Subject: Swing-arm sprue picker for small injection presses

Hello,

Our customers run small injection moulding presses and still pull cold sprues out by hand, or let them fall among the parts. We want to offer them a swing-arm sprue picker that stands on the fixed platen, takes the sprue from the open mould and drops it beside the press. We expect to sell 400 a year. It is an economical product, so price matters a great deal.

The picker needs 650 mm of vertical stroke and a 2 kg payload. It must grip sprues 7 to 10 mm thick, as deep as 440 mm below the platen's top. Raised, it must clear the platen by 130 mm. It must draw the sprue at least 110 mm along the machine before lifting it. The drop point is up to 900 mm from the picker's centre, on either side, and the sprue must fall freely. The mould should not wait more than 2.5 s.

Setters change moulds often. They must be able to shift the gripping line by 100 mm without tools, and turn the picker out of the crane's way.

Nothing may stand higher than 1250 mm above the platen. Keep the mass under 40 kg. The platen has M10 threads in two rows 125 mm apart, with holes at 0, 50 and 80 mm along each row. The site supplies air at 0.5 to 0.7 MPa and 220 V single phase, and the press signals follow EUROMAP 12. If air or power fails, the arm must not drop into the mould. Expect oil mist and plastic dust.

We assemble in house and have machining and sheet metal shops. Our regular suppliers cover castings, forgings, extrusions, mouldings, welded frames, springs, coatings, electronics and catalogue automation parts.

Regards,
Product management, moulding auxiliaries

## Design

**What the arm has to carry**

Besides the 2 kg payload, I estimate 1.2 kg for wrist and gripper, 1.7 kg for the arm and 4 kg for the stage that carries it. These masses still have to be weighed. Two cases size the drives: lifting out of the mould, and holding the arm level at full stretch over the drop point.

**Decisions**

1. **Air, not servos.** Every powered motion runs between two end positions, though a valve can end the stroke over the drop point early. Cylinders with stops do that at a low price, and the site has air. Servo axes would add free positioning that nobody asked for.

2. **Two telescopic stages instead of one long arm.** A single stage has fewer parts. With the swing axis at 547 mm and the same carriage, its rail must still fill the upper block after 650 mm: 547 + 44 + 28.5 + 650 = 1270 mm, over the limit. Tighter packing might recover that, but the rod would still have to run at the arm's full speed. So a 325 mm cylinder moves a middle stage, and a belt moves the arm another 325 mm along it. The highest point is the drag chain's bend, at 1116 mm with the arm plumb and about 1120 mm as it swings.

3. **Lift cylinder, 25 mm bore.** The belt doubles the arm's share of the load: 4 × 9.81 + 2 × 4.9 × 9.81 = 135 N. The rod side gives 412 mm² × 0.5 MPa = 206 N. A 20 mm bore with an 8 mm rod gives 132 N, which is too little.

4. **Belt, 16 mm wide T5, teeth outward.** The rollers can then be plain, and the teeth lock into a grooved anchor on the carriage and a grooved dog on the arm. Stopping from 1.3 m/s over 24 mm takes 35 m/s², so the belt holds 4.9 × (35 + 10) = 220 N, shared by eight teeth at each grip.

5. **Swing by cylinder and slotted crank.** Level and fully out, the load is about 45 N m. A 40 mm bore gives 628 N on an 82 mm lever, or 51 N m at 0.5 MPa. A 32 mm bore gives only 33 N m. The crank's two slots are arcs about the cylinder's lower pin, so the arm hangs plumb at every setting. One slot serves each side, and the pin's position sets 60 to 90°.

6. **Swing shaft in two 6207 bearings.** About 20 kg overhangs the front hub by 350 mm: 69 N m, or 30 MPa in the 30 mm seat with its keyway. The bearings are sealed against the dust.

7. **Two 20 mm rods guide the kick and carry the frame.** Profile rails would need a separate beam under them. About 14 kg hangs up to 350 mm ahead of the root: 48 N m, or 31 MPa in the pair. Without counting the side beams, the rods' slope moves the jaws 2.6 mm. With 16 mm rods it would be 2.4 times as much. The kick cylinder has a 25 mm bore and gives 245 N out and 206 N back.

8. **Hand levers set the gripping line.** The kick bracket and the back stop are slit and clamp on the rods. The bracket slides 113 mm forward, and the full 125 mm kick remains.

9. **A wrist that turns with the swing.** When the arm lies level, one jaw would be under the sprue. A quarter turn puts the jaws side by side, so the sprue falls between them. A rack between two 20 mm pistons turns an 18-tooth pinion: 157 N × 9 mm = 1.4 N m. It shares the swing valve.

10. **Toggle gripper.** Air gives 245 N on a 25 mm piston, less up to 44 N for the opening spring. A 20 mm piston gives 157 N, and would hold a thick sprue by only 25 N of friction against a weight of 20 N. Two links close the jaws in 10 mm of travel. While the arm hangs plumb, a toothed seat 2 mm deep carries the sprue's weight by shape. An inductive switch reports a sprue.

11. **Holding on a failure.** Closed-centre valves trap the air, and a spring pushes a pin into the stage. Eleven holes at 30 mm pitch limit slow sinking to 30 mm at the stage and 60 mm at the arm.

12. **A swivel in the foot.** The pedestal turns 90° on a greased steel plate. An index pin finds the working position, and an M16 bolt locks it.

**How the pieces are made at 400 a year**

- Foot, pedestal, crank, frame root and carriage: sand cast A356. Patterns cost little, and bosses and hollows come with the casting. Walls are drafted, and only the working faces, bores and slots are machined.
- Stage and arm: one 6063 extrusion, so one die. The arm's tubes run in its hollow. Side beams and wrist housing are also extruded.
- The stage's and frame's end plates, kick bracket, belt dog, and the gripper's clamp, body and head: milled 6061, which needs no tooling.
- Shaft, pins, rack and pinion: turned steel.
- Covers, trays and shelves: laser cut, folded and powder coated.
- Thin covers, long extrusions and the pedestal don't suit tumbling. Their edges need brushing by hand.

**Bought parts**

Cylinders, valves, filter regulator, shock absorbers, size 15 rails, LM20UU bushings, bearings, belt, drag chain, levers, switches, 24 V supply and fasteners.

**Tubes and cables**

A 34 mm conduit arches from the valve box to the carriage. A small coil feeds the kick cylinder. A 26-link drag chain takes three 4 mm tubes and the sprue switch's lead to the arm. Mains and 24 V wires run on separate paths in the control box. Plugs near the five position and sprue switches let each be changed alone.

**Order of assembly**

1. Screw the swivel plate to the foot; lower the pedestal; fit lock bolt and index plunger.
2. Press the bearings on the shaft, push it in from behind and close the cap.
3. Fit spacer, keys, swing cylinder and crank.
4. Fit frame root and rods, then back stop and carriage.
5. Lower in the stage; add belt, arm, end plates and cover.
6. Fit kick drive, end plate and side beams.
7. Hang on the wrist and gripper, built on the bench.
8. Fit chain, electrics, valves and tubes; set stops and speeds.

For service, the arm cover comes off with four screws, and one screw at the top tensions the belt.

**Check against the brief**

- Stroke 650 mm: met, 2 × 325 mm.
- Payload 2 kg: to be tested. Level and fully out, the swing has 51 against 45 N m at 0.5 MPa. After the wrist's turn the sprue hangs by friction alone, which is about 45 N on a thick sprue against a weight of 20 N. The pressure switch stops the picker below 0.45 MPa.
- Sprues 7 to 10 mm: the seat is cut for 6 to 12 mm; grip to be tested.
- Depth 440 mm: met, 485 mm at the jaws' seat.
- Clearance 130 mm: met, 154 mm with the jaws open.
- Draw 110 mm: met, 125 mm.
- Drop at 900 mm: partly missed. Fully out it is 1032 mm, but the depth stop limits this stroke too: set for a sprue less than 353 mm deep, the arm doesn't reach 900 mm. That stop can't pass the carriage, so it must stay at the top of its rail. A post on the carriage with its own absorber must set the depth, and a small cylinder on the wrist's air must swing it aside when the arm is out. The conduit's lie with the arm on the far side is to be tested.
- Free fall: to be tested.
- Wait 2.5 s: to be tested. At the drives' top speeds it is 0.5 + 0.3 + 0.2 + 0.3 + 0.5 = 1.8 s, but gentle strokes of 0.9 s and kicks of 0.5 s would make it 3.0 s. They are set to 0.7 s and 0.4 s: 0.7 + 0.4 + 0.2 + 0.4 + 0.7 = 2.4 s. That leaves only 0.1 s for the valves' delays and the press signals; if they take longer, the strokes must be set faster.
- Line shift 100 mm without tools: met, 113 mm. The depth stop does need a spanner.
- Turning aside: met, 90°, once a spanner has loosened the M16 bolt.
- Height 1250 mm: met, about 1120 mm as the arm swings.
- Mass 40 kg: about 35 kg, to be weighed.
- Platen pattern: met. The foot has all six holes; two diagonal bolts hold it.
- Air and mains: met. The drives are sized at 0.5 MPa, the swing, kick and lift cylinders are rated for 1 MPa, and the 24 V supply runs on 220 V.
- Oil mist and dust: partly missed, the rest to be tested. The swing bearings are sealed, but the control box isn't. It must be closed to IP54, and its heat then checked.
- EUROMAP 12: to be tested. The press cable has signal and safety cores, but its plug at the press still has to be chosen. The interlocks are relays with forcibly guided contacts, so that reading them back proves them open, as it can't with ordinary ones. They aren't a certified safety module, and their performance level must be worked out.
- No drop on a failure: partly missed. With the arm plumb, leaking air lets it sink by 60 mm at most. A swung-out arm sinks back toward the mould as its air leaks. The pin holds the stage, so a broken belt would still release the arm. A spring-applied pin like the stage's must lock the crank to the pedestal, in holes on an arc about the swing shaft. The belt must be checked against its maker's rating and inspected regularly.
- Price: not costed. Parts and assembly must be priced at 400 a year before the design is released.

**Weak spots**

- A swung-out arm has no lock and sinks slowly as trapped air leaks.
- Only friction holds the sprue along its own length: with an estimated 112 N a jaw on a 12 mm sprue, 2 × 112 × 0.2 = 45 N. A badly stuck sprue slips. The buyer must tell us what pull the sprues need; above 45 N, the gripper needs a larger piston or teeth across the sprue.
- With the arm level, a 2 kg load must lie within 70 mm of the arm's axis, or the wrist can't turn it. Whether the heaviest sprues do is also a question for the buyer; if not, the wrist needs larger pistons.
- The crank's clamp must carry most of the torque. At 0.7 MPa and the 60° setting, the short key alone would press on the casting at 245 MPa. The clamp's grip must be worked out against the full 880 N × 0.15 m = 132 N m before release.

To the buyer: the model that follows doesn't have the swing lock, movable depth post and sealed control box yet. It can't be released without them.

design.py (build123d, millimetres) builds the pieces and their assembly, and ends with product, the parts list, where each made piece names the folder of its shop programs. Its other words: bodies: what moves as one, the first standing still; joins: how the copies of a body hold; joints: a tree, each at 0 in the pose drawn; stops: copies that meet at the end of a range; loops: pins that close a linkage; couples: gears, screws, belts and cables; followers: pushed along until they touch; springs: their two ends; cables: drawn only; order: each copy with the way it comes from, and how far; show: about six seconds of the product at work; stands: false if it is held, hung or bolted down; mounted: what a wall, door or bench holds; hosted: borne by the machine named in part_of; part_of: the larger machine; yearly: how many are made in a year; spec: the ratings, loads, sizes and flows of such a product; drives: what moves each axis; tools: tool points with their payload. Part 1 of 4:

FILE: design.py
"""Swing-arm sprue picker for an injection moulding press: pneumatic, telescopic, 650 mm stroke."""

import functools
import math
from collections import defaultdict

from build123d import *


X, Y, Z = Vector(1, 0, 0), Vector(0, 1, 0), Vector(0, 0, 1)
CUT = Mode.SUBTRACT
DRAFT = 1.2
STOCK = 2.5
THIN, MEDIUM, THICK = 1.21, 1.9, 2.66
PITCH = {3: 0.5, 4: 0.7, 5: 0.8, 6: 1, 8: 1.25, 10: 1.5, 12: 1.75, 16: 2}
CLEAR = {3: 3.4, 4: 4.5, 5: 5.5, 6: 6.6, 8: 9, 10: 11, 16: 17.5}
CAP_HEAD = {3: 5.5, 4: 7, 5: 8.5, 6: 10, 8: 13, 10: 16, 12: 18}
HEX_KEY = {3: 2.5, 4: 3, 5: 4, 6: 5, 8: 6, 10: 8, 12: 10}
FLATS = {3: 5.5, 4: 7, 6: 10, 8: 13, 10: 16, 12: 18, 14: 19, 16: 24}
HEXAGON_HEAD = {6: 4, 8: 5.3, 16: 10}
G18, G18_PITCH = 9.73, 0.907  # ISO 228 G1/8
SLIT = 2
CLINCH_HOLE = 5.4  # self-clinching nut M4
END_FLOAT = 0.2  # of each pair of ball bearings
FLUTE_W, FLUTE_DEEP = 2.4, 2  # the grooves on the gripper
SOCKET_HOLE = 8.5  # M8 x 1 sensor sockets, IEC 61076-2-104

# Foot and pedestal: origin on the platen, under the swivel
FOOT_W, FOOT_FRONT, FOOT_REAR, FOOT_T = 150, -110, 46, 14
BOLT_X, BOLT_Y, BOLT_LAND = (-96, -46, -16), 62.5, 53.5  # platen pattern, M10
FLANGE_R, FLANGE_FLAT, CEILING, FOOT_TOP = 76, 64, 94, 112
WEAR_T = 4.76
SEAM = FOOT_TOP + WEAR_T
WEAR_SCREWS = [(x, y) for x in (-36, 36) for y in (-54, 54)]
SPIGOT_D, SPIGOT_END, LOCK_WASHER = 32, 102, (17, 45, 6)
SPIGOT_FIT = SPIGOT_D - 0.08
STOP_R, STOP_D = 38, 10  # swivel stop pin
INDEX_X, INDEX_SEAT = -66, 140
FLANGE_TOP, SWING_Z = 134, 547
POST_X, POST_Y = 52, 50
POCKET_X, POCKET_Z, WEB = 36, (147, 486), 9
WEB_HOLE_Z, WEB_HOLE_D, WEB_EARTH = 353, 36, (18, -22, 308)
HUB_FRONT, HUB_REAR = -66, 56
MAIN_BEARING = (35, 72, 17)  # 6207
BEARING_X = (-50, 35)
CAP_SCREWS = [(a * 29.7, b * 29.7) for a in (-1, 1) for b in (-1, 1)]
ANCHOR_Z, ANCHOR_SEAT = 162, 64
RIM_X = 41.5
BOX_X, BOX_Y, BOX_Z = 47, -98, (219, 485)
BOX_SCREW_Z, PLATE_SCREW_Z = (BOX_Z[0] - 9, BOX_Z[1] + 9), (230, 470)
SWITCH_AT, GRILLE_AT, BUTTON_AT, FUSE_AT, VENT_AT = (-12, 461), (-12, 419), (28, 419), (28, 464), (12, 477)
SOUNDER_HOLES = [(GRILLE_AT[0] + a, GRILLE_AT[1] + b) for a in (-20, 20) for b in (-20, 20)]
SUPPLY_Z, SUPPLY_HOLES, WIRE_HOLE_Z, EARTH_AT = 263, (-27.5, 27.5), 325, (30, 317)
BOARD_W, BOARD_H, BOARD_T, BOARD_Z, STANDOFF = 74, 134, 1.6, 410, 8
BOARD_HOLES = [(a * 32, b * 62) for a in (-1, 1) for b in (-1, 0, 1)]
PLUGS = {"supply": (-22.5, -61), "stop": (-9.5, -61), "valves": (13, -61), "press": (21.5, -53), "pendant": (-25, -53), "sensors": (5, 61), "sounder": (28, 39), "safety": (-3.5, -53), "air": (27.5, 31)}
COVER_EARTH, TRAY_EARTH, TAG_T = (36, -76), (28, 380), 0.8
TRAY_X, TRAY_HALF, TRAY_Y, TRAY_Z, TRAY_SCREW_Z = 19, 37, 128, (355, 562), (381, 524)  # far side
TRAY_WIRE_AT, TRAY_TUBE_AT, PRESS_GLAND_AT, PENDANT_AT, CONDUIT_AT = (2, 383), (26, 76), (2, 107), (39, 110), (24, 92)
TRAY_SOCKETS = [(-6, 82), (-6, 64)]
LID_SCREWS = [(TRAY_X + x, z) for x in (-25, 25) for z in (TRAY_Z[0] + 13, TRAY_Z[1] - 13)]
MANIFOLD_Z, MANIFOLD_L, MANIFOLD_HOLES, STATIONS = 452, 50, (-10, 10), (24, 8, -8, -24)
VALVE_H, VALVE_HOLES, VALVE_PORTS, VALVE_PLUG = 18, (-20, 20), (-8, 8), 53
REGULATOR_AT, REGULATOR_SCREW_Z = (24, 88, 260), 278

# Swing and kick frame: origin on the swing axis, above the swivel
CRANK_X, CRANK_HUB_X, CRANK_DROP, CRANK_SLOT = (104, 116), (94, 120), 95, (48.5, 103)
SLOT_CENTRE = (0, ANCHOR_Z - SWING_Z)  # the slots are arcs about the anchor pin: the arm hangs plumb at each setting, from 90 to 60 degrees
SLOT_R = math.dist(SLOT_CENTRE, (CRANK_SLOT[0], -CRANK_DROP))
SLOT_ANGLES = [math.degrees(math.asin(y / SLOT_R)) for y in CRANK_SLOT]
SWING_CYL_X, PIN_D = 80, 12
SEAT_D, KEY_W, KEY_H, KEY_L, KEY_SEAT = 30, 8, 7, (32, 20), 4  # DIN 6885 keys
ROOT_X, ROOT_HUB_FRONT = (-116, -68), -108
KEY_X = ((ROOT_HUB_FRONT + ROOT_X[1]) / 2, sum(CRANK_HUB_X) / 2)
END_X, END_LIP = (-588, -570), 4
ROD_D, ROD_Y, ROD_X = 20, 82, (-576, -104)
SIDE_Y, SIDE_H, SIDE_X = 110, 52, (END_X[0] + END_LIP, -66)
SIDE_SCREW_X, SIDE_SCREW_Z = (-577, -107, -75), 17
TICKS, TICK_W, TICK_DEEP = range(-560, -119, 10), 0.8, 0.25
LEVER_Y, CLAMP_H = 98, 20
BACK_STOP_X, BACK_STOP_W, BACK_TAB = -191, 20, 8
BACK_TAB_TOP = -44  # the stop keeps its full width to just above the absorber

# Carriage and vertical stages: origin on the swing axis, in the front face of the stage beam
CARRIAGE_X = -353
KICK, STROKE, SWING = 125, 650, 90
BRACKET_X = (-104, -80)
WALL_X, CARRIAGE_Z, TOWER_X, BOSS_X = (-45, -24), (-62, 76), 8, 70
BLOCK_SEAT_Y, ANCHOR_SEAT_EDGE, BOSS_TOP = 19, (-61, 26), 23.5
BUSH_D, BUSH_L, BUSH_GAP = 32, 42, 14  # LM20UU, each behind a spacer
BUSH_X = (WALL_X[0] + BUSH_GAP, WALL_X[0] + 2 * BUSH_GAP + BUSH_L)
BUSH_SCREW_X, BUSH_SHOULDER = WALL_X[0] + BUSH_GAP / 2, BUSH_X[1] + BUSH_L
LIFT_AT, LIFT_SEAT, PORT_IN = (-13, -45), -17, 11
NOSE_D, NOSE_WEB, NOSE_WELL = 22, 7, 34  # ISO 6432 nose M22 x 1.5, nutted behind a web
LIFT_L, KICK_L, SWING_L, EYE = 395, 240, 220, 14
DAMPER_L, DAMPER_TIP, DAMPER_STROKE = 70, 13, 12
UP_DAMPER, DOWN_DAMPER, FRONT_DAMPER_Y, REAR_DAMPER_Z = (-34.5, -26), (-13, 54), -29, -58
LUG_T, LUG_SCREWS = 14, [(-ROD_Y + a, -28) for a in (-11, 11)]
LOCK_AT, LOCK_PITCH, LOCK_HOLES = (10, 40, -44), 30, 11
BEAM_T, BEAM_W, BEAM_Z, ARM_X, ARM_Z = 20, 36, (-113, 453), 44, (-137, 450)
END_SCREW_Y, PLATE_T = 13, 12
RAIL_W, RAIL_H, RAIL_HOLES = 15, 12.5, range(-100, 441, 60)  # size 15 low profile rail
BLOCK_H, BLOCK_L, BLOCK_HOLES = 24, 57, [(a, b) for a in (-13, 13) for b in (-13, 13)]
FRONT_BLOCKS, REAR_BLOCKS = (-32, 44), (300, 420)
BELT_X, BELT_Y, BELT_W, BELT_L = 22, -39, 16, 1060
BELT_PITCH, BELT_T, BELT_WEB, TOOTH_ROOT, TOOTH_TIP = 5, 2.2, 1, 2.65, 1.8  # T5, DIN 7721
ROLLER_D, ROLLER_W, ROLLER_FLANGE, ROLLER_Z = 30, 19, (35, 1), (-80, 401)
YOKE_H, YOKE_X, YOKE_Y, YOKE_FORK, YOKE_DOWEL_X, YOKE_DOWEL_IN = 33, (-13, 17), 11, 21, 13.5, 10
GRIP_X, GRIP_L, GRIP_SEAT, GRIP_HOLES, GRIP_SQUEEZE = 37, 40, (31, 43), (-12, 12), 0.1
GRIP_TEETH = [BELT_PITCH * (k + 0.5) - GRIP_L / 2 for k in range(GRIP_L // BELT_PITCH)]
ANCHOR_GRIP_Z, DOG_Z, ANCHOR_SCREWS = 38, 358, [(-64, 34), (-64, 52)]
COVER_X, COVER_Y, COVER_SCREW_X = (22, 78), -60, (36, 60)
DEPTH_Z, DEPTH_FRONT, DEPTH_Y, DEPTH_SCREWS = (206, 240), -28, (-13, 14), [(-20.5, z) for z in (213.5, 232.5)]
STRIKER_Z, STRIKER_W, STRIKER_T = DEPTH_Z[1] - PLATE_T, 14, 7
CHAIN_X, CHAIN_SEAT, CHAIN_Z, CHAIN_W, CHAIN_H, CHAIN_WALL = 51, -3, 172, 34, 19, 2
CHAIN_PITCH, CHAIN_BEND, CHAIN_LOCK, CHAIN_STRAIGHT = 20, 20, 30, 17
CHAIN_CURVED = 180 // CHAIN_BEND - 1
CHAIN_Y = CHAIN_SEAT + CHAIN_H / 2 + CHAIN_PITCH / math.tan(math.radians(CHAIN_BEND / 2))
CHAIN_TOP = CHAIN_Z + (CHAIN_STRAIGHT - 1) * CHAIN_PITCH  # the moving end's pin
CHAIN_END_L, CHAIN_HOLE_AT, CHAIN_HOLES, CHAIN_PLATE_X = 33, 27, (-6, 6), (49, 59)
SHELF_SCREWS, SHELF_GLAND, SHELF_HOLE = [(11, 34), (11, 60)], (118, 125), (CHAIN_X, 105)
ARM_SWITCH_GAP = 1  # to the flat head of a bolt in the arm
SHELF_SOCKET, ARM_SWITCH_AT, SWITCH_TAB_Y = (16, 115), (ARM_X + BEAM_T / 2, BEAM_W / 2 + HEXAGON_HEAD[8] + ARM_SWITCH_GAP, 94), 40
COIL_AT, COIL_R, COIL_PITCH, COIL_TURNS = (-61, 38, 73), 18, 12.5, 1.25  # the loop in the kick's twin tube, between the carriage and the bracket
CLIP_AT, CLIP_TURN, CLIP_H, CLIP_SCREW = ((-37, 63), (-94, 40)), (-50, -90), 8, 10.5

# Wrist and gripper: origin on the wrist axis, in the underside of the housing
WRIST_X, WRIST_PLATE_T, WRIST_PLATE_X, WRIST_H, WRIST_Y, HOUSING_X = 52, 10, (-20, 24), 42, 38, (-27, 31)
HOUSING_CHAMFER, HOUSING_HEEL = 4, 11
WRIST_SCREWS = [(x, y) for x in (4, 14) for y in (-22, 22)]
WRIST_FLUTES, WRIST_FLUTE_D, EAR_X, EAR_T = range(6, 35, 4), 1.6, 39, 4
MODULE, TEETH, BACKLASH, GEAR_Z = 1, 18, 0.1, (15, 27)
RACK_X, RACK_Z, RACK_D, RACK_LAND = -11, 21, 20, 8
WRIST_CAP_W, WRIST_CAP_T, WRIST_PORT_X, WRIST_WAY_X = 32, 10, 9, RACK_X + 7
WRIST_CAP_SCREWS = [(RACK_X + x, z) for x in (-11.5, 11.5) for z in (-11.5, 11.5)]
STOP_SCREW_L, STOP_SCREW_IN = 35, 2
RACK_TRAVEL = math.pi * MODULE * TEETH / 4
RACK_L = 2 * (WRIST_Y - STOP_SCREW_IN) - RACK_TRAVEL
RACK_LINE = MODULE * TEETH / 2 + RACK_X
RACK_GAPS = [RACK_TRAVEL / 2 + k * math.pi * MODULE for k in range(-7, 3)]
SEAL_GROOVE, RACK_ROOT, PISTON_ROOT = 2.15, 17.3, 22.3  # the sliding rings are greased and squeezed by a tenth
WRIST_SHAFT_D, SHAFT_FLAT = 12, 5
CLAMP_Z, CLAMP_FLANGE, CLAMP_CAP_END, CLAMP_SCREW_Y = (-34, -3), 8, -22, 11
GRIPPER_X, BODY_X, GRIPPER_Y, BODY_END, HEAD_WEB, HEAD_END, FORK = 13, 16, 20, -110, 12, -174, 8.6
BORE, BORE_END, STEM_D, PISTON_Z, PLUG_END = 25, -98, 8, (-67.5, -51), -43
WAIST_D, WAIST_Z = 14, (-65, -59)  # the sprue switch sees only the collar under this waist: on with a sprue of 3 to 12, off when open or empty
BODY_SCREWS, HEAD_SCREW_Y, PORT_Z, SENSOR_Z = [(-10, -15), (-10, 15)], 13, -47, -72.6
SENSOR_Y = BORE / 2 + 0.4
BODY_FLUTES, HEAD_FLUTE_Z, HEAD_DIMPLES = (-12, 12), BODY_END - 3, [(y, BODY_END - 5) for y in (-8, 8)]
STEM_PIN_Z, TIE_PIN_Z, PIVOT_Y, PIVOT_Z, KNEE = -128, -150, 8, -161, (12, -141)
FINGER, FINGER_ROOT, FINGER_T, JAW_W, JAW_OPEN = 42, 13.5, 12, 24, 15
TONGUE, LINK_T, LINK_R, SERRATION, JAW_FLUTE = 4, 6.35, 5, 0.7, (3, -29)
SEAT_Z, SEAT_DEEP = -32, 2  # a sprue of 6 to 12 hangs in the jaws' toothed seat; the tips take thinner ones
JAW_RELIEF, RELIEF_Z = 0.5, -26  # above its seat the jaw's face falls back toward the heel, so that the fingers meet first
SEAT_CUTS = [SEAT_Z + k * SERRATION for k in (-3, -1, 1, 3)]
SERRATIONS = [1.4 - FINGER + 1.5 * k for k in range(3)]
LINK_L, TAIL = math.dist((0, STEM_PIN_Z), KNEE), math.dist((PIVOT_Y, PIVOT_Z), KNEE)
TAIL_LEAN = math.asin((KNEE[0] - PIVOT_Y) / TAIL) + math.radians(JAW_OPEN)
TAIL_AT = (TAIL * math.sin(TAIL_LEAN), TAIL * math.cos(TAIL_LEAN))
GRIP = STEM_PIN_Z - PIVOT_Z - TAIL_AT[1] - math.sqrt(LINK_L**2 - (PIVOT_Y + TAIL_AT[0]) ** 2)


# ---------------------------------------------------------------- sketches and features

HOLES = []  # the hole table: every drilled, tapped or bored hole enters it as it is modelled


def outline(*corners):
    """A sketch through corners (u, v) or (u, v, radius)."""
    points, runs = [Vector(c[0], c[1]) for c in corners], []
    for k, corner in enumerate(corners):
        p = points[k]
        if len(corner) < 3 or not corner[2]:
            runs.append([p])
            continue
        a, b = (points[k - 1] - p).normalized(), (points[(k + 1) % len(points)] - p).normalized()
        half = math.acos(a.dot(b)) / 2
        back = corner[2] / math.tan(half)
        runs.append([p + a * back, p + (a + b).normalized() * corner[2] * (1 / math.sin(half) - 1), p + b * back])
    edges = []
    for run, following in zip(runs, runs[1:] + runs[:1]):
        if len(run) == 3:
            edges.append(Edge.make_three_point_arc(*run))
        if (following[0] - run[-1]).length > 1e-6:
            edges.append(Edge.make_line(run[-1], following[0]))
    return Face(Wire(edges))


def symmetric(*half):
    """A sketch from its right half."""
    return outline(*half, *[(-c[0], *c[1:]) for c in reversed(half) if c[0]])


def rect(u0, u1, v0, v1, r=0):
    return outline((u0, v0, r), (u1, v0, r), (u1, v1, r), (u0, v1, r))


def disc(d, u=0, v=0):
    return Face(Wire.make_circle(d / 2, Plane((u, v, 0))))


def hexagon(flats):
    return outline(*[polar(flats / math.sqrt(3), a) for a in range(0, 360, 60)])


def polar(r, angle, centre=(0, 0)):
    return centre[0] + r * math.cos(math.radians(angle)), centre[1] + r * math.sin(math.radians(angle))


def arc_slot(r, start, sweep, width, centre=(0, 0)):
    with BuildSketch(mode=Mode.PRIVATE) as sketch:
        SlotArc(Edge.make_three_point_arc(*[polar(r, start + sweep * k / 2, centre) for k in range(3)]), width)
    return sketch.face()


def strip(t, *corners):
    """Section of a sheet bent square at an inside radius of t; the metal lies left of the line through the corners."""
    points = [Vector(*c) for c in corners]
    ways = [(b - a).normalized() for a, b in zip(points, points[1:])]
    near, far = [], []
    for p, a, b in zip(points, ways[:1] + ways, ways + ways[-1:]):
        turn = round(a.cross(b).Z)
        q = p + Z.cross(a + b if turn else a) * t
        near.append((p.X, p.Y, {1: 2 * t, -1: t, 0: 0}[turn]))
        far.append((q.X, q.Y, {1: t, -1: 2 * t, 0: 0}[turn]))
    return outline(*near, *reversed(far))


def on(axis, level, sketch):
    """A sketch laid across an axis: its (u, v) are (y, z) across X, (x, z) across Y and (x, y) across Z."""
    plane = Plane.YZ.offset(level) if axis == X else Plane.XZ.offset(-level) if axis == Y else Plane.XY.offset(level)
    return sketch.moved(plane.location)


def pad(axis, start, end, sketch, mode=Mode.ADD):
    return extrude(on(axis, start, sketch), abs(end - start), dir=axis * math.copysign(1, end - start), mode=mode)


def block(x0, x1, y0, y1, z0, z1, mode=Mode.ADD):
    return pad(Z, z0, z1, rect(x0, x1, y0, y1), mode)


def drafted(axis, start, end, u0, u1, v0, v1, r, mode=Mode.ADD, draft=DRAFT):
    """A round-cornered boss or pocket of a casting, which narrows from start to end."""
    s = abs(end - start) * math.tan(math.radians(draft))
    return loft([on(axis, start, rect(u0, u1, v0, v1, r)), on(axis, end, rect(u0 + s, u1 - s, v0 + s, v1 - s, r))], ruled=True, mode=mode)


def slab(plan, z0, z1, half):
    """A flange of a casting that parts at y = 0: z0 to z1 thick at y = +-half, and thicker toward the parting."""
    s = half * math.tan(math.radians(DRAFT))
    side = symmetric((0, z0 - s), (2 * half, z0 + s), (2 * half, z1 - s), (0, z1 + s))
    add(pad(Z, z0 - 10, z1 + 10, plan, Mode.PRIVATE) & pad(X, -200, 200, side, Mode.PRIVATE))


def spun(profile, at=(0, 0, 0), way=Z):
    """The solid of a closed profile of (diameter, distance) about an axis."""
    face = on(Y, 0, outline(*[(c[0] / 2, *c[1:]) for c in profile]))
    return Solid.revolve(face, 360, Axis.Z).moved(Plane(at, z_dir=way).location)


def turned(*profile, at=(0, 0, 0), way=Z, mode=Mode.ADD):
    """A solid round feature through (diameter, distance) points."""
    ends = [(0, c[1]) for c in (profile[-1], profile[0]) if c[0]]
    add(spun([*profile, *ends], at, way), mode=mode)


def ring(bore, outside, z0, z1, mode=Mode.ADD):
    add(spun([(bore, z0), (outside, z0), (outside, z1), (bore, z1)]), mode=mode)


def sink(kind, points, way, profile, **sizes):
    HOLES.extend(dict(kind=kind, at=tuple(p), way=tuple(way), **sizes) for p in points)
    add([spun([(0, profile[0][1]), *profile], p, way) for p in points], mode=CUT)


def drilled(points, way, d, depth, blind=False, countersink=0):
    mouth = [(countersink, 0), (d, (countersink - d) / 2)] if countersink else [(d, 0)]
    sink("drill", points, way, [*mouth, (d, depth), (0, depth + 0.3 * d * blind)], d=d, depth=depth, blind=blind, countersink=countersink)


def counterbored(points, way, d, depth):
    sink("counterbore", points, way, [(d, 0), (d, depth), (0, depth)], d=d, depth=depth, blind=True)


def screw_holes(points, way, size, depth, sunk=0):
    """Clearance holes for cap screws, their heads sunk so deep."""
    if sunk:
        counterbored(points, way, CAP_HEAD[size] + 1, sunk)
    drilled([Vector(p) + way * sunk for p in points], way, CLEAR[size], depth - sunk)


def tapped(points, way, d, depth, blind=True, pitch=None):
    pitch = pitch or PITCH[d]
    core, floor = round(d - pitch + 0.01, 1), depth + 2.5 * pitch
    end = [(core, depth), (core, floor), (0, floor + 0.3 * core)] if blind else [(0, depth)]
    sink("tap", points, way, [(d, 0), (d, depth), *end], d=d, depth=depth, blind=blind, pitch=pitch, core=core, floor=floor)


def bored(points, way, d, depth, blind=False, lead=0.5):
    """H7 seats with a lead-in."""
    mouth = [(d + 2 * lead, 0), (d, lead)] if lead else [(d, 0)]
    sink("bore", points, way, [*mouth, (d, depth), (0, depth)], d=d, depth=depth, blind=blind, lead=lead)


def lead_in(points, way, d, lead):
    """A chamfer on the far mouth of a bore."""
    sink("lead-in", points, way, [(d + 2 * lead, 0), (d, lead), (0, lead)], d=d, depth=lead, blind=True, lead=lead)


def rod_clamp(x, side, end):
    """The slit and the lever's screw hole that close a bore on a guide rod."""
    block(x - 20, x + 20, side * ROD_Y, side * end, -SLIT / 2, SLIT / 2, CUT)
    screw_holes([(x, side * LEVER_Y, CLAMP_H)], -Z, 6, CLAMP_H - SLIT / 2)
    tapped([(x, side * LEVER_Y, -SLIT / 2)], -Z, 6, CLAMP_H - SLIT / 2, blind=False)


# ---------------------------------------------------------------- base

def column_section(x0, x1, half, r):
    return outline((x0 - 3, 0, 60), (x0, -half, r), (x1, -half, r), (x1 + 3, 0, 60), (x1, half, r), (x0, half, r))


def foot_pattern():
    half = FOOT_W / 2
    with BuildPart() as part:
        slab(outline((FOOT_FRONT - 2, 0), (FOOT_FRONT, -half, 5), (-6, -half, 8), (FOOT_REAR, -50, 8), (FOOT_REAR + 1.2, 0), (FOOT_REAR, 50, 8), (-6, half, 8), (FOOT_FRONT, half, 5)), -STOCK, FOOT_T + 1.6, half)
        loft([on(Z, 12, column_section(-72, 42, 48, 13)), on(Z, 21, column_section(-67, 40, 44, 10)), on(Z, 88, column_section(-57, 48, 48, 14)), on(Z, 98, column_section(-60, 53, 53, 20))], ruled=True)
        fillet(part.edges(Select.NEW), 4)
        slab(disc(2 * FLANGE_R) & rect(-99, 99, -FLANGE_FLAT, FLANGE_FLAT), CEILING + 3, FOOT_TOP + STOCK, FLANGE_FLAT)
        fillet(part.edges(Select.NEW), 3)
    return part.part


def foot_core():
    """The hollow for the lock bolt, and the window at the back for its spanner."""
    with BuildPart() as part:
        loft([on(Z, -40, column_section(-61, 27, 35, 10)), on(Z, CEILING - 2, column_section(-48, 39, 38, 12))], ruled=True)
        fillet(part.faces().sort_by(Axis.Z)[-1].edges(), 4)
        pad(X, 0, 105, symmetric((0, 31), (27, 32, 8), (27, CEILING - 8, 8), (0, CEILING - 7)))
    return part.part


def make_foot():
    with BuildPart() as part:
        add(foot_pattern())
        add(foot_core(), mode=CUT)
        block(-150, 150, -150, 150, 0, FOOT_TOP, Mode.INTERSECT)
        for side in (-1, 1):
            block(-150, 150, side * BOLT_LAND, side * FOOT_W, FOOT_T, FOOT_T + 5, CUT)
            drilled([(x, side * BOLT_Y, 0) for x in BOLT_X], Z, CLEAR[10], FOOT_T)
        counterbored([(0, 0, CEILING - 3)], Z, LOCK_WASHER[1] + 2, 3)
        bored([(0, 0, FOOT_TOP)], -Z, SPIGOT_D, FOOT_TOP - SPIGOT_END + 1, blind=True, lead=1)
        drilled([(0, 0, SPIGOT_END - 1)], -Z, CLEAR[16], SPIGOT_END - 1 - CEILING)
        tapped([(x, y, FOOT_TOP) for x, y in WEAR_SCREWS], -Z, 5, 9)
    return part.part


def make_swivel_plate():
    with BuildPart() as part:
        pad(Z, 0, WEAR_T, disc(2 * FLANGE_R) & rect(-99, 99, -FLANGE_FLAT, FLANGE_FLAT))
        pad(Z, 0, WEAR_T, disc(SPIGOT_D + 2), CUT)
        pad(Z, 0, WEAR_T, arc_slot(STOP_R, 0, 90, STOP_D + 0.6), CUT)
        drilled([(x, y, WEAR_T) for x, y in WEAR_SCREWS], -Z, CLEAR[5], WEAR_T, countersink=11.8)
        drilled([(INDEX_X, 0, WEAR_T)], -Z, 6.5, WEAR_T)
    return part.part


def pedestal_pattern():
    with BuildPart() as part:
        pad(X, -60, 60, outline((-POST_Y, 128), (POST_Y, 128), (POST_Y, SWING_Z + POST_Y, POST_Y), (-POST_Y, SWING_Z + POST_Y, POST_Y)))
        pad(Z, 120, 620, symmetric((POST_X - 4, -POST_Y - 1), (POST_X, -POST_Y + 3, 4), (POST_X + 1, 0), (POST_X, POST_Y - 3, 4), (POST_X - 4, POST_Y + 1)), Mode.INTERSECT)
        pad(Z, 128, SWING_Z, symmetric((POST_X - 1, -41), (POST_X + 2.5, -37, 4), (POST_X + 3.3, 0), (POST_X + 2.5, 37, 4), (POST_X - 1, 41)))
        for side in (-1, 1):
            drafted(Y, side * (POST_Y + 0.1), side * WEB / 2, -POCKET_X, POCKET_X, *POCKET_Z, 12, CUT, draft=2)
            fillet(part.faces().sort_by_distance((0, side * WEB / 2, WEB_HOLE_Z))[0].edges(), 4)
        turned((19, 0), (16, STOCK - WEB_EARTH[1]), at=(WEB_EARTH[0], 0, WEB_EARTH[2]), way=-Y)
        fillet(part.edges(Select.NEW), 3)
        turned((0, HUB_FRONT - STOCK - 1), (62, HUB_FRONT - STOCK), (66, -60, 2), (84, -59, 3), (88, -50), (95, 50), (95, HUB_REAR + STOCK), (0, HUB_REAR + STOCK + 1.5), at=(0, 0, SWING_Z), way=X)
        turned((28, 48), (24, ANCHOR_SEAT + STOCK), (0, ANCHOR_SEAT + STOCK + 1), at=(0, 0, ANCHOR_Z), way=X)
        slab(disc(2 * FLANGE_R) & rect(-99, 99, -FLANGE_FLAT, FLANGE_FLAT), SEAM - STOCK, FLANGE_TOP, FLANGE_FLAT)
        slab(disc(SPIGOT_D + 2 * STOCK), SPIGOT_END - STOCK, 120, SPIGOT_D / 2)
        slab(outline((INDEX_X - 9.5, 0, 30), (INDEX_X - 7, -13, 6), (-50, -15), (-50, 15), (INDEX_X - 7, 13, 6)), 128, INDEX_SEAT + 1.7, 15)
    return part.part


def pedestal_core():
    with BuildPart() as part:
        turned((32, -100), (32, -54), (60, -54), (62, BEARING_X[0] + 2), (68, BEARING_X[0] + 2), (68, 100), at=(0, 0, SWING_Z), way=X)
    return part.part


def make_pedestal():
    with BuildPart() as part:
        add(pedestal_pattern())
        add(pedestal_core(), mode=CUT)
        block(-90, HUB_FRONT, -60, 60, 490, 610, CUT)
        block(HUB_REAR, 90, -60, 60, 490, 610, CUT)
        block(ANCHOR_SEAT, 90, -20, 20, ANCHOR_Z - 20, ANCHOR_Z + 20, CUT)
        add(spun([(0, 90), (200, 90), (200, SEAM), (SPIGOT_FIT, SEAM), (SPIGOT_FIT, SPIGOT_END), (0, SPIGOT_END)]), mode=CUT)
        bored([(HUB_REAR, 0, SWING_Z)], -X, MAIN_BEARING[1], HUB_REAR - BEARING_X[0], blind=True, lead=1)
        counterbored([(HUB_FRONT, 0, SWING_Z)], X, 46, 14)
        tapped([(HUB_REAR, y, SWING_Z + z) for y, z in CAP_SCREWS], -X, 4, 11)
        tapped([(ANCHOR_SEAT, 0, ANCHOR_Z)], -X, 10, 19)
        tapped([(0, 0, SPIGOT_END)], Z, 16, 34)
        bored([(STOP_R, 0, SEAM)], Z, STOP_D - 0.02, 26, blind=True, lead=0.3)
        tapped([(INDEX_X, 0, SEAM)], Z, 12, INDEX_SEAT + 2 - SEAM, blind=False, pitch=1.5)
        block(-90, INDEX_X + 9.5, -20, 20, INDEX_SEAT, INDEX_SEAT + 10, CUT)
        tapped([(x, -POST_Y, z) for x in (-RIM_X, RIM_X) for z in (*BOX_SCREW_Z, *PLATE_SCREW_Z)], Y, 4, 10)
        tapped([(x, POST_Y, z) for x in (-RIM_X, RIM_X) for z in (*TRAY_SCREW_Z, REGULATOR_SCREW_Z)], -Y, 4, 10)
        counterbored([(0, -WEB / 2, WEB_HOLE_Z)], Y, WEB_HOLE_D, WEB + 1)
        counterbored([Vector(WEB_EARTH) - Y * STOCK], Y, 20, STOCK)
        tapped([WEB_EARTH], Y, 4, 11)
    return part.part


# ---------------------------------------------------------------- control box and valve box

def make_control_cover():
    z0, z1 = BOX_Z
    flat = BOX_X - 2 * THIN - 0.6
    with BuildPart() as part:
        pad(Z, z0 + 2 * THIN + 0.6, z1 - 2 * THIN - 0.6, strip(THIN, (-BOX_X, -POST_Y - 0.5), (-BOX_X, BOX_Y), (BOX_X, BOX_Y), (BOX_X, -POST_Y - 0.5)))
        pad(X, -flat, flat, strip(THIN, (-POST_Y - THIN, z1 + 15), (-POST_Y - THIN, z1), (BOX_Y, z1), (BOX_Y, z0), (-POST_Y - THIN, z0), (-POST_Y - THIN, z0 - 15)))
        for side, wall, ear in ((-1, z0, BOX_SCREW_Z[0]), (1, z1 - THIN, BOX_SCREW_Z[1])):
            block(side * BOX_X, side * (BOX_X - THIN), BOX_Y + 2 * THIN + 1.5, -POST_Y - 0.5, z0 + 0.5, z1 - 0.5)
            block(-BOX_X + THIN + 0.6, BOX_X - THIN - 0.6, BOX_Y + 2 * THIN + 1.5, -POST_Y - 2 * THIN - 1.5, wall, wall + THIN)
            block(-BOX_X, BOX_X, -POST_Y - THIN, -POST_Y, ear - 6, ear + 6)
            for x in (-RIM_X, RIM_X):
                pad(Y, -POST_Y, -POST_Y - THIN, disc(5, x, ear), CUT)
        openings = [rect(SWITCH_AT[0] - 11, SWITCH_AT[0] + 11, SWITCH_AT[1] - 14, SWITCH_AT[1] + 14), disc(16.2, *BUTTON_AT), disc(12.2, *FUSE_AT), disc(4, *GRILLE_AT), disc(3, *VENT_AT)]
        openings += [disc(CLEAR[3], *p) for p in SOUNDER_HOLES]
        openings += [arc_slot(r, a + gap, 90 - 2 * gap, 3, GRILLE_AT) for r, gap in ((8, 21), (14.5, 12), (21, 8)) for a in range(0, 360, 90)]
        for opening in openings:
            pad(Y, BOX_Y, BOX_Y + THIN, opening, CUT)
        pad(Z, z0, z0 + THIN, disc(CLEAR[4], *COVER_EARTH), CUT)
    return part.part


def make_mounting_plate():
    with BuildPart() as part:
        with BuildSketch(Plane.XZ.offset(POST_Y)):
            add(rect(-45.5, 45.5, BOX_Z[0] + 4, BOX_Z[1] - 4, 3))
            for d, places in ((CLEAR[4], [(x, z) for x in (-RIM_X, RIM_X) for z in PLATE_SCREW_Z] + [EARTH_AT]),
                              (CLEAR[3], [(0, SUPPLY_Z + z) for z in SUPPLY_HOLES]), (28, [(0, WIRE_HOLE_Z)])):
                with Locations(*places):
                    Circle(d / 2, mode=CUT)
        extrude(amount=MEDIUM)
        drilled([(x, -POST_Y - MEDIUM, BOARD_Z + z) for x, z in BOARD_HOLES], Y, 4.2, MEDIUM)
    return part.part


def make_relay_board():
    with BuildPart() as part:
        with BuildSketch():
            Rectangle(BOARD_W, BOARD_H)
            with Locations(*BOARD_HOLES):
                Circle(1.6, mode=CUT)
        extrude(amount=BOARD_T)
    return part.part


def make_valve_tray():
    z0, z1 = TRAY_Z
    half = TRAY_HALF - 2
    with BuildPart() as part:
        pad(X, TRAY_X - half, TRAY_X + half, strip(MEDIUM, (TRAY_Y, z1 - 20), (TRAY_Y, z1), (POST_Y, z1), (POST_Y, z0), (TRAY_Y, z0), (TRAY_Y, z0 + 20)))
        block(-BOX_X, TRAY_X, POST_Y, POST_Y + MEDIUM, z0 + 8, TRAY_SCREW_Z[1] + 9)
        for opening in [disc(28, *TRAY_WIRE_AT), disc(CLEAR[4], *TRAY_EARTH), *[disc(CLEAR[4], TRAY_X + x, MANIFOLD_Z) for x in MANIFOLD_HOLES],
                        *[disc(CLEAR[4], x, z) for x in (-RIM_X, RIM_X) for z in TRAY_SCREW_Z]]:
            pad(Y, POST_Y, POST_Y + MEDIUM, opening, CUT)
        for opening in (disc(28, *TRAY_TUBE_AT), disc(20.4, *PRESS_GLAND_AT), disc(16.4, *PENDANT_AT), *[disc(SOCKET_HOLE, *p) for p in TRAY_SOCKETS]):
            pad(Z, z0, z0 + MEDIUM, opening, CUT)
        pad(Z, z1 - MEDIUM, z1, disc(32.4, *CONDUIT_AT), CUT)
        drilled([(x, TRAY_Y, z) for x, z in LID_SCREWS], -Y, CLINCH_HOLE, MEDIUM)
    return part.part


def make_valve_cover():
    left, right = TRAY_X - TRAY_HALF, TRAY_X + TRAY_HALF
    with BuildPart() as part:
        pad(Z, *TRAY_Z, strip(THIN, (right, POST_Y + 2.5), (right, TRAY_Y + THIN), (left, TRAY_Y + THIN), (left, POST_Y + 2.5)))
        for place in LID_SCREWS:
            pad(Y, TRAY_Y, TRAY_Y + THIN, disc(5, *place), CUT)
    return part.part


def make_regulator_bracket():
    x, y, z = REGULATOR_AT
    with BuildPart() as part:
        pad(X, -BOX_X, BOX_X, strip(MEDIUM, (POST_Y, REGULATOR_SCREW_Z + 8), (POST_Y, z), (y + 24, z)))
        for opening in (disc(30.4, x, y), outline((-BOX_X, POST_Y + 12), (x - 18, y + 24), (-BOX_X, y + 24))):
            pad(Z, z, z + MEDIUM, opening, CUT)
        for rim in (-RIM_X, RIM_X):
            pad(Y, POST_Y, POST_Y + MEDIUM, disc(CLEAR[4], rim, REGULATOR_SCREW_Z), CUT)
    return part.part


# ---------------------------------------------------------------- swing

SHAFT_THREAD, JOURNAL_D, HUB_FIT = (53.5, 64), MAIN_BEARING[0] + 0.01, SEAT_D - 0.01
SHAFT = [(SEAT_D - 2, ROOT_HUB_FRONT + 1), (HUB_FIT, ROOT_HUB_FRONT + 2), (HUB_FIT, ROOT_X[1] + 1), (34, ROOT_X[1] + 1), (JOURNAL_D, ROOT_X[1] + 1.5),
         (JOURNAL_D, BEARING_X[0] + MAIN_BEARING[2]), (42, BEARING_X[0] + MAIN_BEARING[2]), (42, BEARING_X[1]), (JOURNAL_D, BEARING_X[1]), (JOURNAL_D, SHAFT_THREAD[0] - 3.15),
         (32.6, SHAFT_THREAD[0] - 3.15), (32.6, SHAFT_THREAD[0]), (35, SHAFT_THREAD[0]), (35, SHAFT_THREAD[1] - 1.2), (32.6, SHAFT_THREAD[1]), (32.6, CRANK_HUB_X[0]),
         (HUB_FIT, CRANK_HUB_X[0]), (HUB_FIT, CRANK_HUB_X[1]), (SEAT_D - 2, CRANK_HUB_X[1] + 1)]


def make_swing_shaft():
    with BuildPart() as part:
        turned(*SHAFT)
        tapped([(0, 0, SHAFT[0][1])], Z, 12, 25)
        for z, length in zip(KEY_X, KEY_L):
            pad(X, SEAT_D / 2 - KEY_SEAT, SEAT_D, rect(-KEY_W / 2, KEY_W / 2, z - length / 2, z + length / 2, KEY_W / 2), CUT)
    return part.part


SPACER = (MAIN_BEARING[0] + 0.1, 44, BEARING_X[0] - ROOT_X[1])


def make_shaft_spacer():  # the frame root is drawn against it, and it against the front bearing
    with BuildPart() as part:
        ring(*SPACER[:2], 0, SPACER[2])
    return part.part


BEARING_CAP, BEARING_CAP_BORE, BEARING_CAP_T = [(70.9, END_FLOAT - 4), (71.9, END_FLOAT - 3.5), (71.9, 0), (95, 0), (95, 6), (93, 7), (72, 7), (72, 10), (70, 11)], 60, 7


def make_bearing_cap():
    with BuildPart() as part:
        turned(*BEARING_CAP)
        Cylinder(BEARING_CAP_BORE / 2, 40, mode=CUT)
        screw_holes([(x, y, BEARING_CAP_T) for x, y in CAP_SCREWS], -Z, 4, BEARING_CAP_T)
    return part.part


def crank_pattern():
    back = CRANK_X[1] + STOCK
    with BuildSketch() as plate:
        add(arc_slot(SLOT_R, 90 - SLOT_ANGLES[1], 2 * SLOT_ANGLES[1], 34, SLOT_CENTRE))
        add(rect(-19, 19, -CRANK_DROP, 0, 4))
        fillet([v for v in plate.vertices() if math.isclose(abs(v.X), 19) and v.Y < -CRANK_DROP / 2], 44)
    with BuildPart() as part:
        extrude(on(X, back, plate.face()), back - CRANK_X[0] + STOCK, dir=-X, taper=2)
        drafted(X, back, CRANK_HUB_X[0] + 2, -27, 27, 4, 37, 5)
        turned((54, CRANK_HUB_X[0] - STOCK), (58, back), (57, CRANK_HUB_X[1] + STOCK), way=X)
    return part.part


CRANK_SCREW, CRANK_SLOT_W = (107, -22, 26), 10.2


def make_swing_crank():
    first, last = SLOT_ANGLES
    with BuildPart() as part:
        add(crank_pattern())
        block(*CRANK_HUB_X, -150, 150, -150, 150, Mode.INTERSECT)
        pad(X, CRANK_X[1], 130, rect(-150, 150, -150, 150) - disc(54), CUT)
        block(90, CRANK_X[0], -150, 150, -150, -34, CUT)
        for side in (-1, 1):
            pad(X, *CRANK_X, arc_slot(SLOT_R, 90 + side * first, side * (last - first), CRANK_SLOT_W, SLOT_CENTRE), CUT)
        bored([(CRANK_HUB_X[0], 0, 0)], X, SEAT_D, CRANK_HUB_X[1] - CRANK_HUB_X[0])
        keyway(*CRANK_HUB_X)
        block(90, 130, -SLIT / 2, SLIT / 2, 0, 50, CUT)
        x, y, z = CRANK_SCREW
        screw_holes([(x, -28, z)], Y, 8, 28 - SLIT / 2, sunk=28 + y)
        tapped([(x, SLIT / 2, z)], Y, 8, 27, blind=False)
    return part.part


KEYWAY_TO = SEAT_D / 2 + 3.3


def keyway(x0, x1):
    block(x0, x1, -KEY_W / 2, KEY_W / 2, -KEYWAY_TO, 0, CUT)


PIN_FLATS = 19.05
ANCHOR_PIN, CRANK_PIN = (SWING_CYL_X - 8.1 - ANCHOR_SEAT, 16), (CRANK_X[0] - SWING_CYL_X - 8.1, 28)


def pin_profile(collar, thread):
    """M10 stud, hexagon collar, journal and a groove for a DIN 6799 clip; z = 0 is the collar's seat."""
    d, clip = PIN_D - 0.04, collar + 16.2
    return [(8, -thread), (10, 1 - thread), (10, -3.15), (7.8, -3.15), (7.8, 0), (23, 0), (23, collar), (d, collar), (d, clip), (9, clip), (9, clip + 1.3), (d, clip + 1.3), (d, clip + 3.5), (d - 1, clip + 4)]


def cylinder_pin(collar, thread):
    with BuildPart() as part:
        turned(*pin_profile(collar, thread))
        pad(Z, -50, 50, hexagon(PIN_FLATS), Mode.INTERSECT)
    return part.part


def make_anchor_pin():
    return cylinder_pin(*ANCHOR_PIN)


def make_crank_pin():
    return cylinder_pin(*CRANK_PIN)


# ---------------------------------------------------------------- kick frame

def root_pattern():
    back = ROOT_X[1] + STOCK
    with BuildPart() as part:
        drafted(X, back, -82, -75, 75, -21, 21, 4)
        drafted(X, back, -100, -70, 70, -7, 7, 4, draft=2)
        fillet(part.edges(Select.NEW), 3)
        turned((58, ROOT_HUB_FRONT - STOCK), (62, back), way=X)
        fillet(part.edges(Select.NEW), 2)
        for y0, y1 in ((-SIDE_Y - STOCK - 1, -64), (64, SIDE_Y + STOCK + 1)):
            drafted(X, back, ROOT_X[0] - STOCK, y0, y1, -24.5, 24.5, 4)
    return part.part


def make_frame_root():
    front, back = ROOT_X
    with BuildPart() as part:
        add(root_pattern())
        block(front, back, -SIDE_Y, SIDE_Y, -50, 50, Mode.INTERSECT)
        block(front, ROOT_HUB_FRONT, -40, 40, -40, 40, CUT)
        bored([(back, 0, 0)], -X, SEAT_D, back - ROOT_HUB_FRONT)
        keyway(ROOT_HUB_FRONT, back)
        bored([(front, y, 0) for y in (-ROD_Y, ROD_Y)], X, ROD_D, ROD_X[1] - front, blind=True)
        screw_holes([(back, y, 0) for y in (-ROD_Y, ROD_Y)], -X, 8, back - ROD_X[1], sunk=back - ROD_X[1] - 24)
        for side in (-1, 1):
            tapped([(x, side * SIDE_Y, z) for x in SIDE_SCREW_X[1:] for z in (-SIDE_SCREW_Z, SIDE_SCREW_Z)], Y * -side, 5, 11)
    return part.part


ROD_L, ROD_FIT = ROD_X[1] - ROD_X[0], ROD_D - 0.02
GUIDE_ROD = [(ROD_D - 2, 0), (ROD_FIT, 1), (ROD_FIT, ROD_L - 1), (ROD_D - 2, ROD_L)]


def make_guide_rod():
    with BuildPart() as part:
        turned(*GUIDE_ROD)
        tapped([(0, 0, 0)], Z, 8, 19)
        tapped([(0, 0, ROD_L)], -Z, 8, 19)
    return part.part


SIDE_CROWN = [(SIDE_Y + 12, -SIDE_H / 2, 4), (SIDE_Y + 18, 0, 60), (SIDE_Y + 12, SIDE_H / 2, 4)]


def side_section():
    top = SIDE_H / 2
    shell = outline((SIDE_Y, -top, 1), *SIDE_CROWN, (SIDE_Y, top, 1)) - disc(2, SIDE_Y + 16.8, 0)
    return shell - outline((SIDE_Y + 3, 2.5 - top, 1), (SIDE_Y + 10.3, 2.5 - top, 2), (SIDE_Y + 15.3, 0, 58), (SIDE_Y + 10.3, top - 2.5, 2), (SIDE_Y + 3, top - 2.5, 1))


def tick_ends(x):
    return (x, SIDE_Y + (2 if (x - TICKS[0]) % 50 == 0 else 5)), (x, SIDE_Y + 8)


def make_side_beam():
    with BuildPart() as part:
        pad(X, *SIDE_X, side_section())
        screw_holes([(x, SIDE_Y + 16, z) for x in SIDE_SCREW_X for z in (-SIDE_SCREW_Z, SIDE_SCREW_Z)], -Y, 5, 16, sunk=13)
        with BuildSketch(Plane.XY.offset(-SIDE_H / 2)):
            for (x, y0), (_, y1) in map(tick_ends, TICKS):
                with Locations((x, (y0 + y1) / 2)):
                    SlotCenterToCenter(y1 - y0, TICK_W, rotation=90)
        extrude(amount=TICK_DEEP, mode=CUT)
    return part.part


def make_end_plate():
    front, back = END_X
    top = SIDE_H / 2
    with BuildPart() as part:
        pad(X, front, back, symmetric((24, -46, 50), (48, -top, 12), *SIDE_CROWN, (38, top, 8), (38, -30, 37)))
        for side in (-1, 1):
            block(front + END_LIP, back, side * SIDE_Y, side * 140, -30, 30, CUT)
            tapped([(SIDE_SCREW_X[0], side * SIDE_Y, z) for z in (-SIDE_SCREW_Z, SIDE_SCREW_Z)], Y * -side, 5, 11)
        bored([(back, y, 0) for y in (-ROD_Y, ROD_Y)], -X, ROD_D, back - ROD_X[0], blind=True)
        screw_holes([(front, y, 0) for y in (-ROD_Y, ROD_Y)], X, 8, ROD_X[0] - front, sunk=8)
    return part.part


def make_kick_bracket():
    x0, x1 = BRACKET_X
    with BuildPart() as part:
        pad(X, x0, x1, rect(-107, 107, -CLAMP_H, CLAMP_H, 2))
        bored([(x1, y, 0) for y in (-ROD_Y, ROD_Y)], -X, ROD_D + 0.03, x1 - x0)
        counterbored([(x1, 0, 0)], -X, NOSE_WELL, x1 - x0 - NOSE_WEB)
        bored([(x0, 0, 0)], X, NOSE_D, NOSE_WEB)
        tapped([(*polar(CLIP_SCREW, CLIP_TURN[1], CLIP_AT[1]), CLAMP_H)], -Z, 4, 10)
        tapped([(x1, FRONT_DAMPER_Y, 0)], -X, 14, x1 - x0, blind=False, pitch=1.5)
        for side in (-1, 1):
            rod_clamp((x0 + x1) / 2, side, SIDE_Y)
    return part.part


def make_back_stop():
    """Its outer end slides along the side beam, which keeps the tab upright."""
    end = 0.6 - SIDE_Y
    with BuildPart() as part:
        pad(X, -BACK_STOP_W, 0, outline((end, CLAMP_H, 2), (end, -CLAMP_H, 2), (-ROD_Y - 9, -CLAMP_H, 3.5), (-ROD_Y - 9, REAR_DAMPER_Z - 12, 6), (-66, REAR_DAMPER_Z - 12, 6), (-66, CLAMP_H, 6)))
        block(-BACK_STOP_W, -BACK_TAB, -120, -60, -80, BACK_TAB_TOP, CUT)
        bored([(-BACK_STOP_W, -ROD_Y, 0)], X, ROD_D + 0.03, BACK_STOP_W)
        rod_clamp(-BACK_STOP_W / 2, -1, SIDE_Y)
    return part.part


# ---------------------------------------------------------------- carriage

def carriage_pattern():
    front, low, high = WALL_X[0] - STOCK, CARRIAGE_Z[0] - STOCK - 1, CARRIAGE_Z[1] + STOCK + 1
    with BuildPart() as part:
        drafted(X, front, WALL_X[1] + STOCK, -30, 30, low + 0.5, high - 0.5, 4)
        drafted(X, front, TOWER_X + STOCK, -71, -21, low, high, 4)
        drafted(X, front, 22, 21, 73, -14, high, 4)
        drafted(X, front, 21, 21.5, 43, low, 0, 4)
        drafted(X, front, BOSS_X + STOCK, -105.5, -61, -38, BOSS_TOP, 7)
        fillet(part.edges(Select.NEW), 2)
        drafted(X, front, BOSS_X + STOCK, 59, 105.5, -BOSS_TOP, BOSS_TOP, 7)
        fillet(part.edges(Select.NEW), 2)
    return part.part


def make_carriage():
    front, (low, high) = WALL_X[0], CARRIAGE_Z
    with BuildPart() as part:
        add(carriage_pattern())
        block(front, BOSS_X, -120, 120, low, high, Mode.INTERSECT)
        block(WALL_X[1], 0, -BLOCK_SEAT_Y, BLOCK_SEAT_Y, low, high, CUT)
        block(TOWER_X, 30, -75, -15, ANCHOR_SEAT_EDGE[1], high, CUT)
        block(TOWER_X, 30, ANCHOR_SEAT_EDGE[0], -15, low, high, CUT)
        bored([(front, y, 0) for y in (-ROD_Y, ROD_Y)], X, BUSH_D, BUSH_SHOULDER - front, blind=True)
        counterbored([(BOSS_X, y, 0) for y in (-ROD_Y, ROD_Y)], -X, ROD_D + 6, BOSS_X - BUSH_SHOULDER + 1)
        screw_holes([(front, y, z + dz) for z in FRONT_BLOCKS for y, dz in BLOCK_HOLES], X, 4, WALL_X[1] - front, sunk=6)
        tapped([(front, 0, 0)], X, 10, WALL_X[1] + STOCK - front, blind=False, pitch=1.25)
        counterbored([(front, LIFT_AT[1], LIFT_SEAT + PORT_IN)], X, 20, 24)
        counterbored([(*LIFT_AT, high)], -Z, NOSE_WELL, high - LIFT_SEAT)
        counterbored([(*LIFT_AT, low)], Z, NOSE_WELL, LIFT_SEAT - NOSE_WEB - low)
        bored([(*LIFT_AT, LIFT_SEAT - NOSE_WEB)], Z, NOSE_D, NOSE_WEB, lead=0)
        tapped([(*UP_DAMPER, low)], Z, 14, 36, pitch=1.5)
        tapped([(*DOWN_DAMPER, high)], -Z, 14, 46, pitch=1.5)
        tapped([(x, y, high) for x, y in SHELF_SCREWS], -Z, 5, 11)
        tapped([(*polar(CLIP_SCREW, CLIP_TURN[0], CLIP_AT[0]), high)], -Z, 4, 10)
        tapped([(TOWER_X, y, z) for y, z in ANCHOR_SCREWS], -X, 4, 8)
        tapped([(BOSS_X, y, z) for y, z in LUG_SCREWS], -X, 5, 13)
        x, y, z = LOCK_AT
        counterbored([(x, y + 3, z)], -Y, 24, 3)
        tapped([LOCK_AT], -Y, 12, 19, blind=False, pitch=1.25)
        tapped([(BUSH_SCREW_X, y, BOSS_TOP) for y in (-ROD_Y, ROD_Y)], -Z, 5, 9, blind=False)
    return part.part


BUSH_SPACER_BORE, BUSH_SPACER_D = 26, BUSH_D - 0.1
BUSH_SPACER = [(BUSH_D - 1, 0), (BUSH_SPACER_D, 0.5), (BUSH_SPACER_D, BUSH_GAP - 0.5), (BUSH_D - 1, BUSH_GAP)]

def make_bushing_spacer():  # the set screw bears on the front one, which shuts the bushings in against the bore's shoulder
    with BuildPart() as part:
        turned(*BUSH_SPACER)
        pad(Z, 0, BUSH_GAP, disc(BUSH_SPACER_BORE), CUT)
    return part.part


def make_absorber_lug():
    with BuildPart() as part:
        pad(X, 0, LUG_T, outline((-ROD_Y - 18, -21, 2), (-ROD_Y - 18, REAR_DAMPER_Z - 16, 16), (-ROD_Y + 18, REAR_DAMPER_Z - 16, 16), (-ROD_Y + 18, -21, 2)))
        screw_holes([(LUG_T, y, z) for y, z in LUG_SCREWS], -X, 5, LUG_T)
        tapped([(LUG_T, -ROD_Y, REAR_DAMPER_Z)], -X, 14, LUG_T, blind=False, pitch=1.5)
    return part.part


def make_chain_shelf():
    z, wall = CARRIAGE_Z[1], CHAIN_Y + CHAIN_H / 2
    edge, (x, _, eye), root = wall - THICK - 2, ARM_SWITCH_AT, SWITCH_TAB_Y + 10
    with BuildPart() as part:
        pad(Z, z, z + THICK, outline((2, 26, 3), (x - 18, 26, 3), (x - 18, root, 2), (x + 22, root, 6), (144, 100, 12), (144, 152, 12), (92, 152, 12), (92, edge, 4), (2, edge, 6)))
        pad(X, CHAIN_X - CHAIN_W / 2, CHAIN_X + CHAIN_W / 2, strip(THICK, (100, z), (wall + THICK, z), (wall + THICK, CHAIN_Z - 12)))
        pad(X, x - 12, x + 12, strip(THICK, (SWITCH_TAB_Y, eye + 11), (SWITCH_TAB_Y, z), (root + 2, z)))
        pad(Y, SWITCH_TAB_Y, SWITCH_TAB_Y + THICK, disc(SOCKET_HOLE, x, eye), CUT)
        for opening in [disc(32.4, *SHELF_GLAND), disc(28, *SHELF_HOLE), disc(SOCKET_HOLE, *SHELF_SOCKET), *[disc(CLEAR[5], *p) for p in SHELF_SCREWS]]:
            pad(Z, z, z + THICK, opening, CUT)
        drilled([(CHAIN_X + s, wall + THICK, CHAIN_Z - CHAIN_HOLE_AT) for s in CHAIN_HOLES], -Y, CLINCH_HOLE, THICK)
    return part.part


# ---------------------------------------------------------------- vertical stages

def beam_section(x):
    """One extrusion serves for stage and arm; the arm's tubes run in its hollow."""
    return rect(x, x + BEAM_T, -BEAM_W / 2, BEAM_W / 2, 1) - rect(x + 5, x + BEAM_T - 5, -8, 8, 2)


def make_stage_beam():
    z0, z1 = BEAM_Z
    with BuildPart() as part:
        pad(Z, z0, z1, beam_section(0))
        tapped([(0, 0, z) for z in RAIL_HOLES], X, 3, 5, blind=False)
        tapped([(BEAM_T, 0, z) for z in RAIL_HOLES], -X, 3, 5, blind=False)
        for z, way in ((z0, Z), (z1, -Z)):
            tapped([(BEAM_T / 2, y, z) for y in (-END_SCREW_Y, END_SCREW_Y)], way, 5, 15)
        counterbored([(LOCK_AT[0], BEAM_W / 2, LOCK_AT[2] + k * LOCK_PITCH) for k in range(LOCK_HOLES)], -Y, 9.5, 7.5)
    return part.part


DOG_SCREW_X, TUBE_EXIT = ARM_X + BEAM_T / 2, (-126, -86)


def make_arm():
    z0, z1 = ARM_Z
    back = ARM_X + BEAM_T
    with BuildPart() as part:
        pad(Z, z0, z1, beam_section(ARM_X))
        screw_holes([(back, y, z + dz) for z in REAR_BLOCKS for y, dz in BLOCK_HOLES], -X, 4, BEAM_T, sunk=5)
        pad(X, back - 6, back, rect(-6, 6, *TUBE_EXIT, 6), CUT)
        tapped([(x, -END_SCREW_Y, z1) for x in CHAIN_PLATE_X], -Z, 4, 8.5)
        tapped([(DOG_SCREW_X, -BEAM_W / 2, DOG_Z + z) for z in GRIP_HOLES], Y, 4, 10, blind=False)
        tapped([(ARM_SWITCH_AT[0], BEAM_W / 2, ARM_SWITCH_AT[2])], -Y, 8, 10, blind=False)
        tapped([(ARM_X + BEAM_T / 2, y, z0) for y in (-END_SCREW_Y, END_SCREW_Y)], Z, 5, 15)
    return part.part


def stage_plate(*nose):
    """What the stage's two end plates share: they cap the rails, and carry a roller yoke and the cover."""
    rail, back = BEAM_T + RAIL_H, COVER_X[1] - 3
    pad(Z, 0, PLATE_T, outline((back, COVER_Y, 2), (back, -29, 3), (rail, -29, 4.5), (rail, BEAM_W / 2, 2), *nose))
    screw_holes([(BEAM_T / 2, y, PLATE_T) for y in (-END_SCREW_Y, END_SCREW_Y)], -Z, 5, PLATE_T)
    screw_holes([(BELT_X, BELT_Y, PLATE_T)], -Z, 6, PLATE_T)
    drilled([(BELT_X + YOKE_DOWEL_X, BELT_Y, PLATE_T)], -Z, 4.1, PLATE_T)
    tapped([(x, COVER_Y, PLATE_T / 2) for x in COVER_SCREW_X], Y, 5, 11)


def make_top_plate():
    with BuildPart() as part:
        stage_plate((-RAIL_H, BEAM_W / 2, 2), (-RAIL_H, -20, 2), (7, -20, 4.5), (7, COVER_Y, 2))
    return part.part


def make_bottom_plate():
    with BuildPart() as part:
        stage_plate((-14, BEAM_W / 2, 4), (-43, -4, 4), (-43, COVER_Y, 3))
        drilled([(*LIFT_AT, PLATE_T)], -Z, 10.5, PLATE_T)
    return part.part


def make_roller_yoke():
    """A dowel that slides in the end plate keeps it square; a set screw in the thick cheek holds the roller's pin."""
    gap, (x0, x1) = (ROLLER_W + 1 + END_FLOAT) / 2, YOKE_X
    with BuildPart() as part:
        pad(Y, -YOKE_Y, YOKE_Y, outline((x1, YOKE_H, 1), (x1, -9), (gap, -9), (gap, YOKE_FORK, 4.5), (-gap, YOKE_FORK, 4.5), (-gap, -9), (x0, -9), (x0, YOKE_H, 1)))
        bored([(x1, 0, 0)], -X, 5, x1 - x0, lead=0.3)
        tapped([(YOKE_DOWEL_X, -YOKE_Y, 0)], Y, 4, YOKE_Y, blind=False)
        tapped([(0, 0, YOKE_H)], -Z, 6, YOKE_H - YOKE_FORK, blind=False)
        drilled([(YOKE_DOWEL_X, 0, YOKE_H)], -Z, 3.8, YOKE_DOWEL_IN + 2, blind=True)
        bored([(YOKE_DOWEL_X, 0, YOKE_H)], -Z, 3.98, YOKE_DOWEL_IN, blind=True, lead=0.3)
    return part.part


ROLLER = [(ROLLER_FLANGE[0], 0), (ROLLER_FLANGE[0], ROLLER_W)]
ROLLER_BORE, ROLLER_SEAT, ROLLER_SHOULDER = 15.99, 5, 14  # for two 625 bearings


def make_belt_roller():
    flange, rim = ROLLER_FLANGE
    with BuildPart() as part:
        turned(*ROLLER)
        ring(ROLLER_D, flange, rim, ROLLER_W - rim, CUT)
        pad(Z, 0, ROLLER_W, disc(ROLLER_SHOULDER), CUT)
        for z, way in ((0, Z), (ROLLER_W, -Z)):
            turned((ROLLER_BORE + 0.6, 0), (ROLLER_BORE, 0.3), (ROLLER_BORE, ROLLER_SEAT), at=(0, 0, z), way=way, mode=CUT)
    return part.part


NEAR_STRAND, FAR_STRAND = BELT_Y - ROLLER_D / 2 - BELT_WEB, BELT_Y + ROLLER_D / 2 + BELT_WEB  # at the roots of the teeth
TOOTH_H, GRIP_T, ANCHOR_T, ANCHOR_FOOT = BELT_T - BELT_WEB, -BEAM_W / 2 - FAR_STRAND, 3.8, 5.5


def belt_grooves(face, floor):  # for eight T5 teeth, with square flanks
    for z in GRIP_TEETH:
        pad(Y, face, floor, rect(0, GRIP_SEAT[0] + 0.5, z - TOOTH_ROOT / 2, z + TOOTH_ROOT / 2, TOOTH_ROOT / 2), CUT)
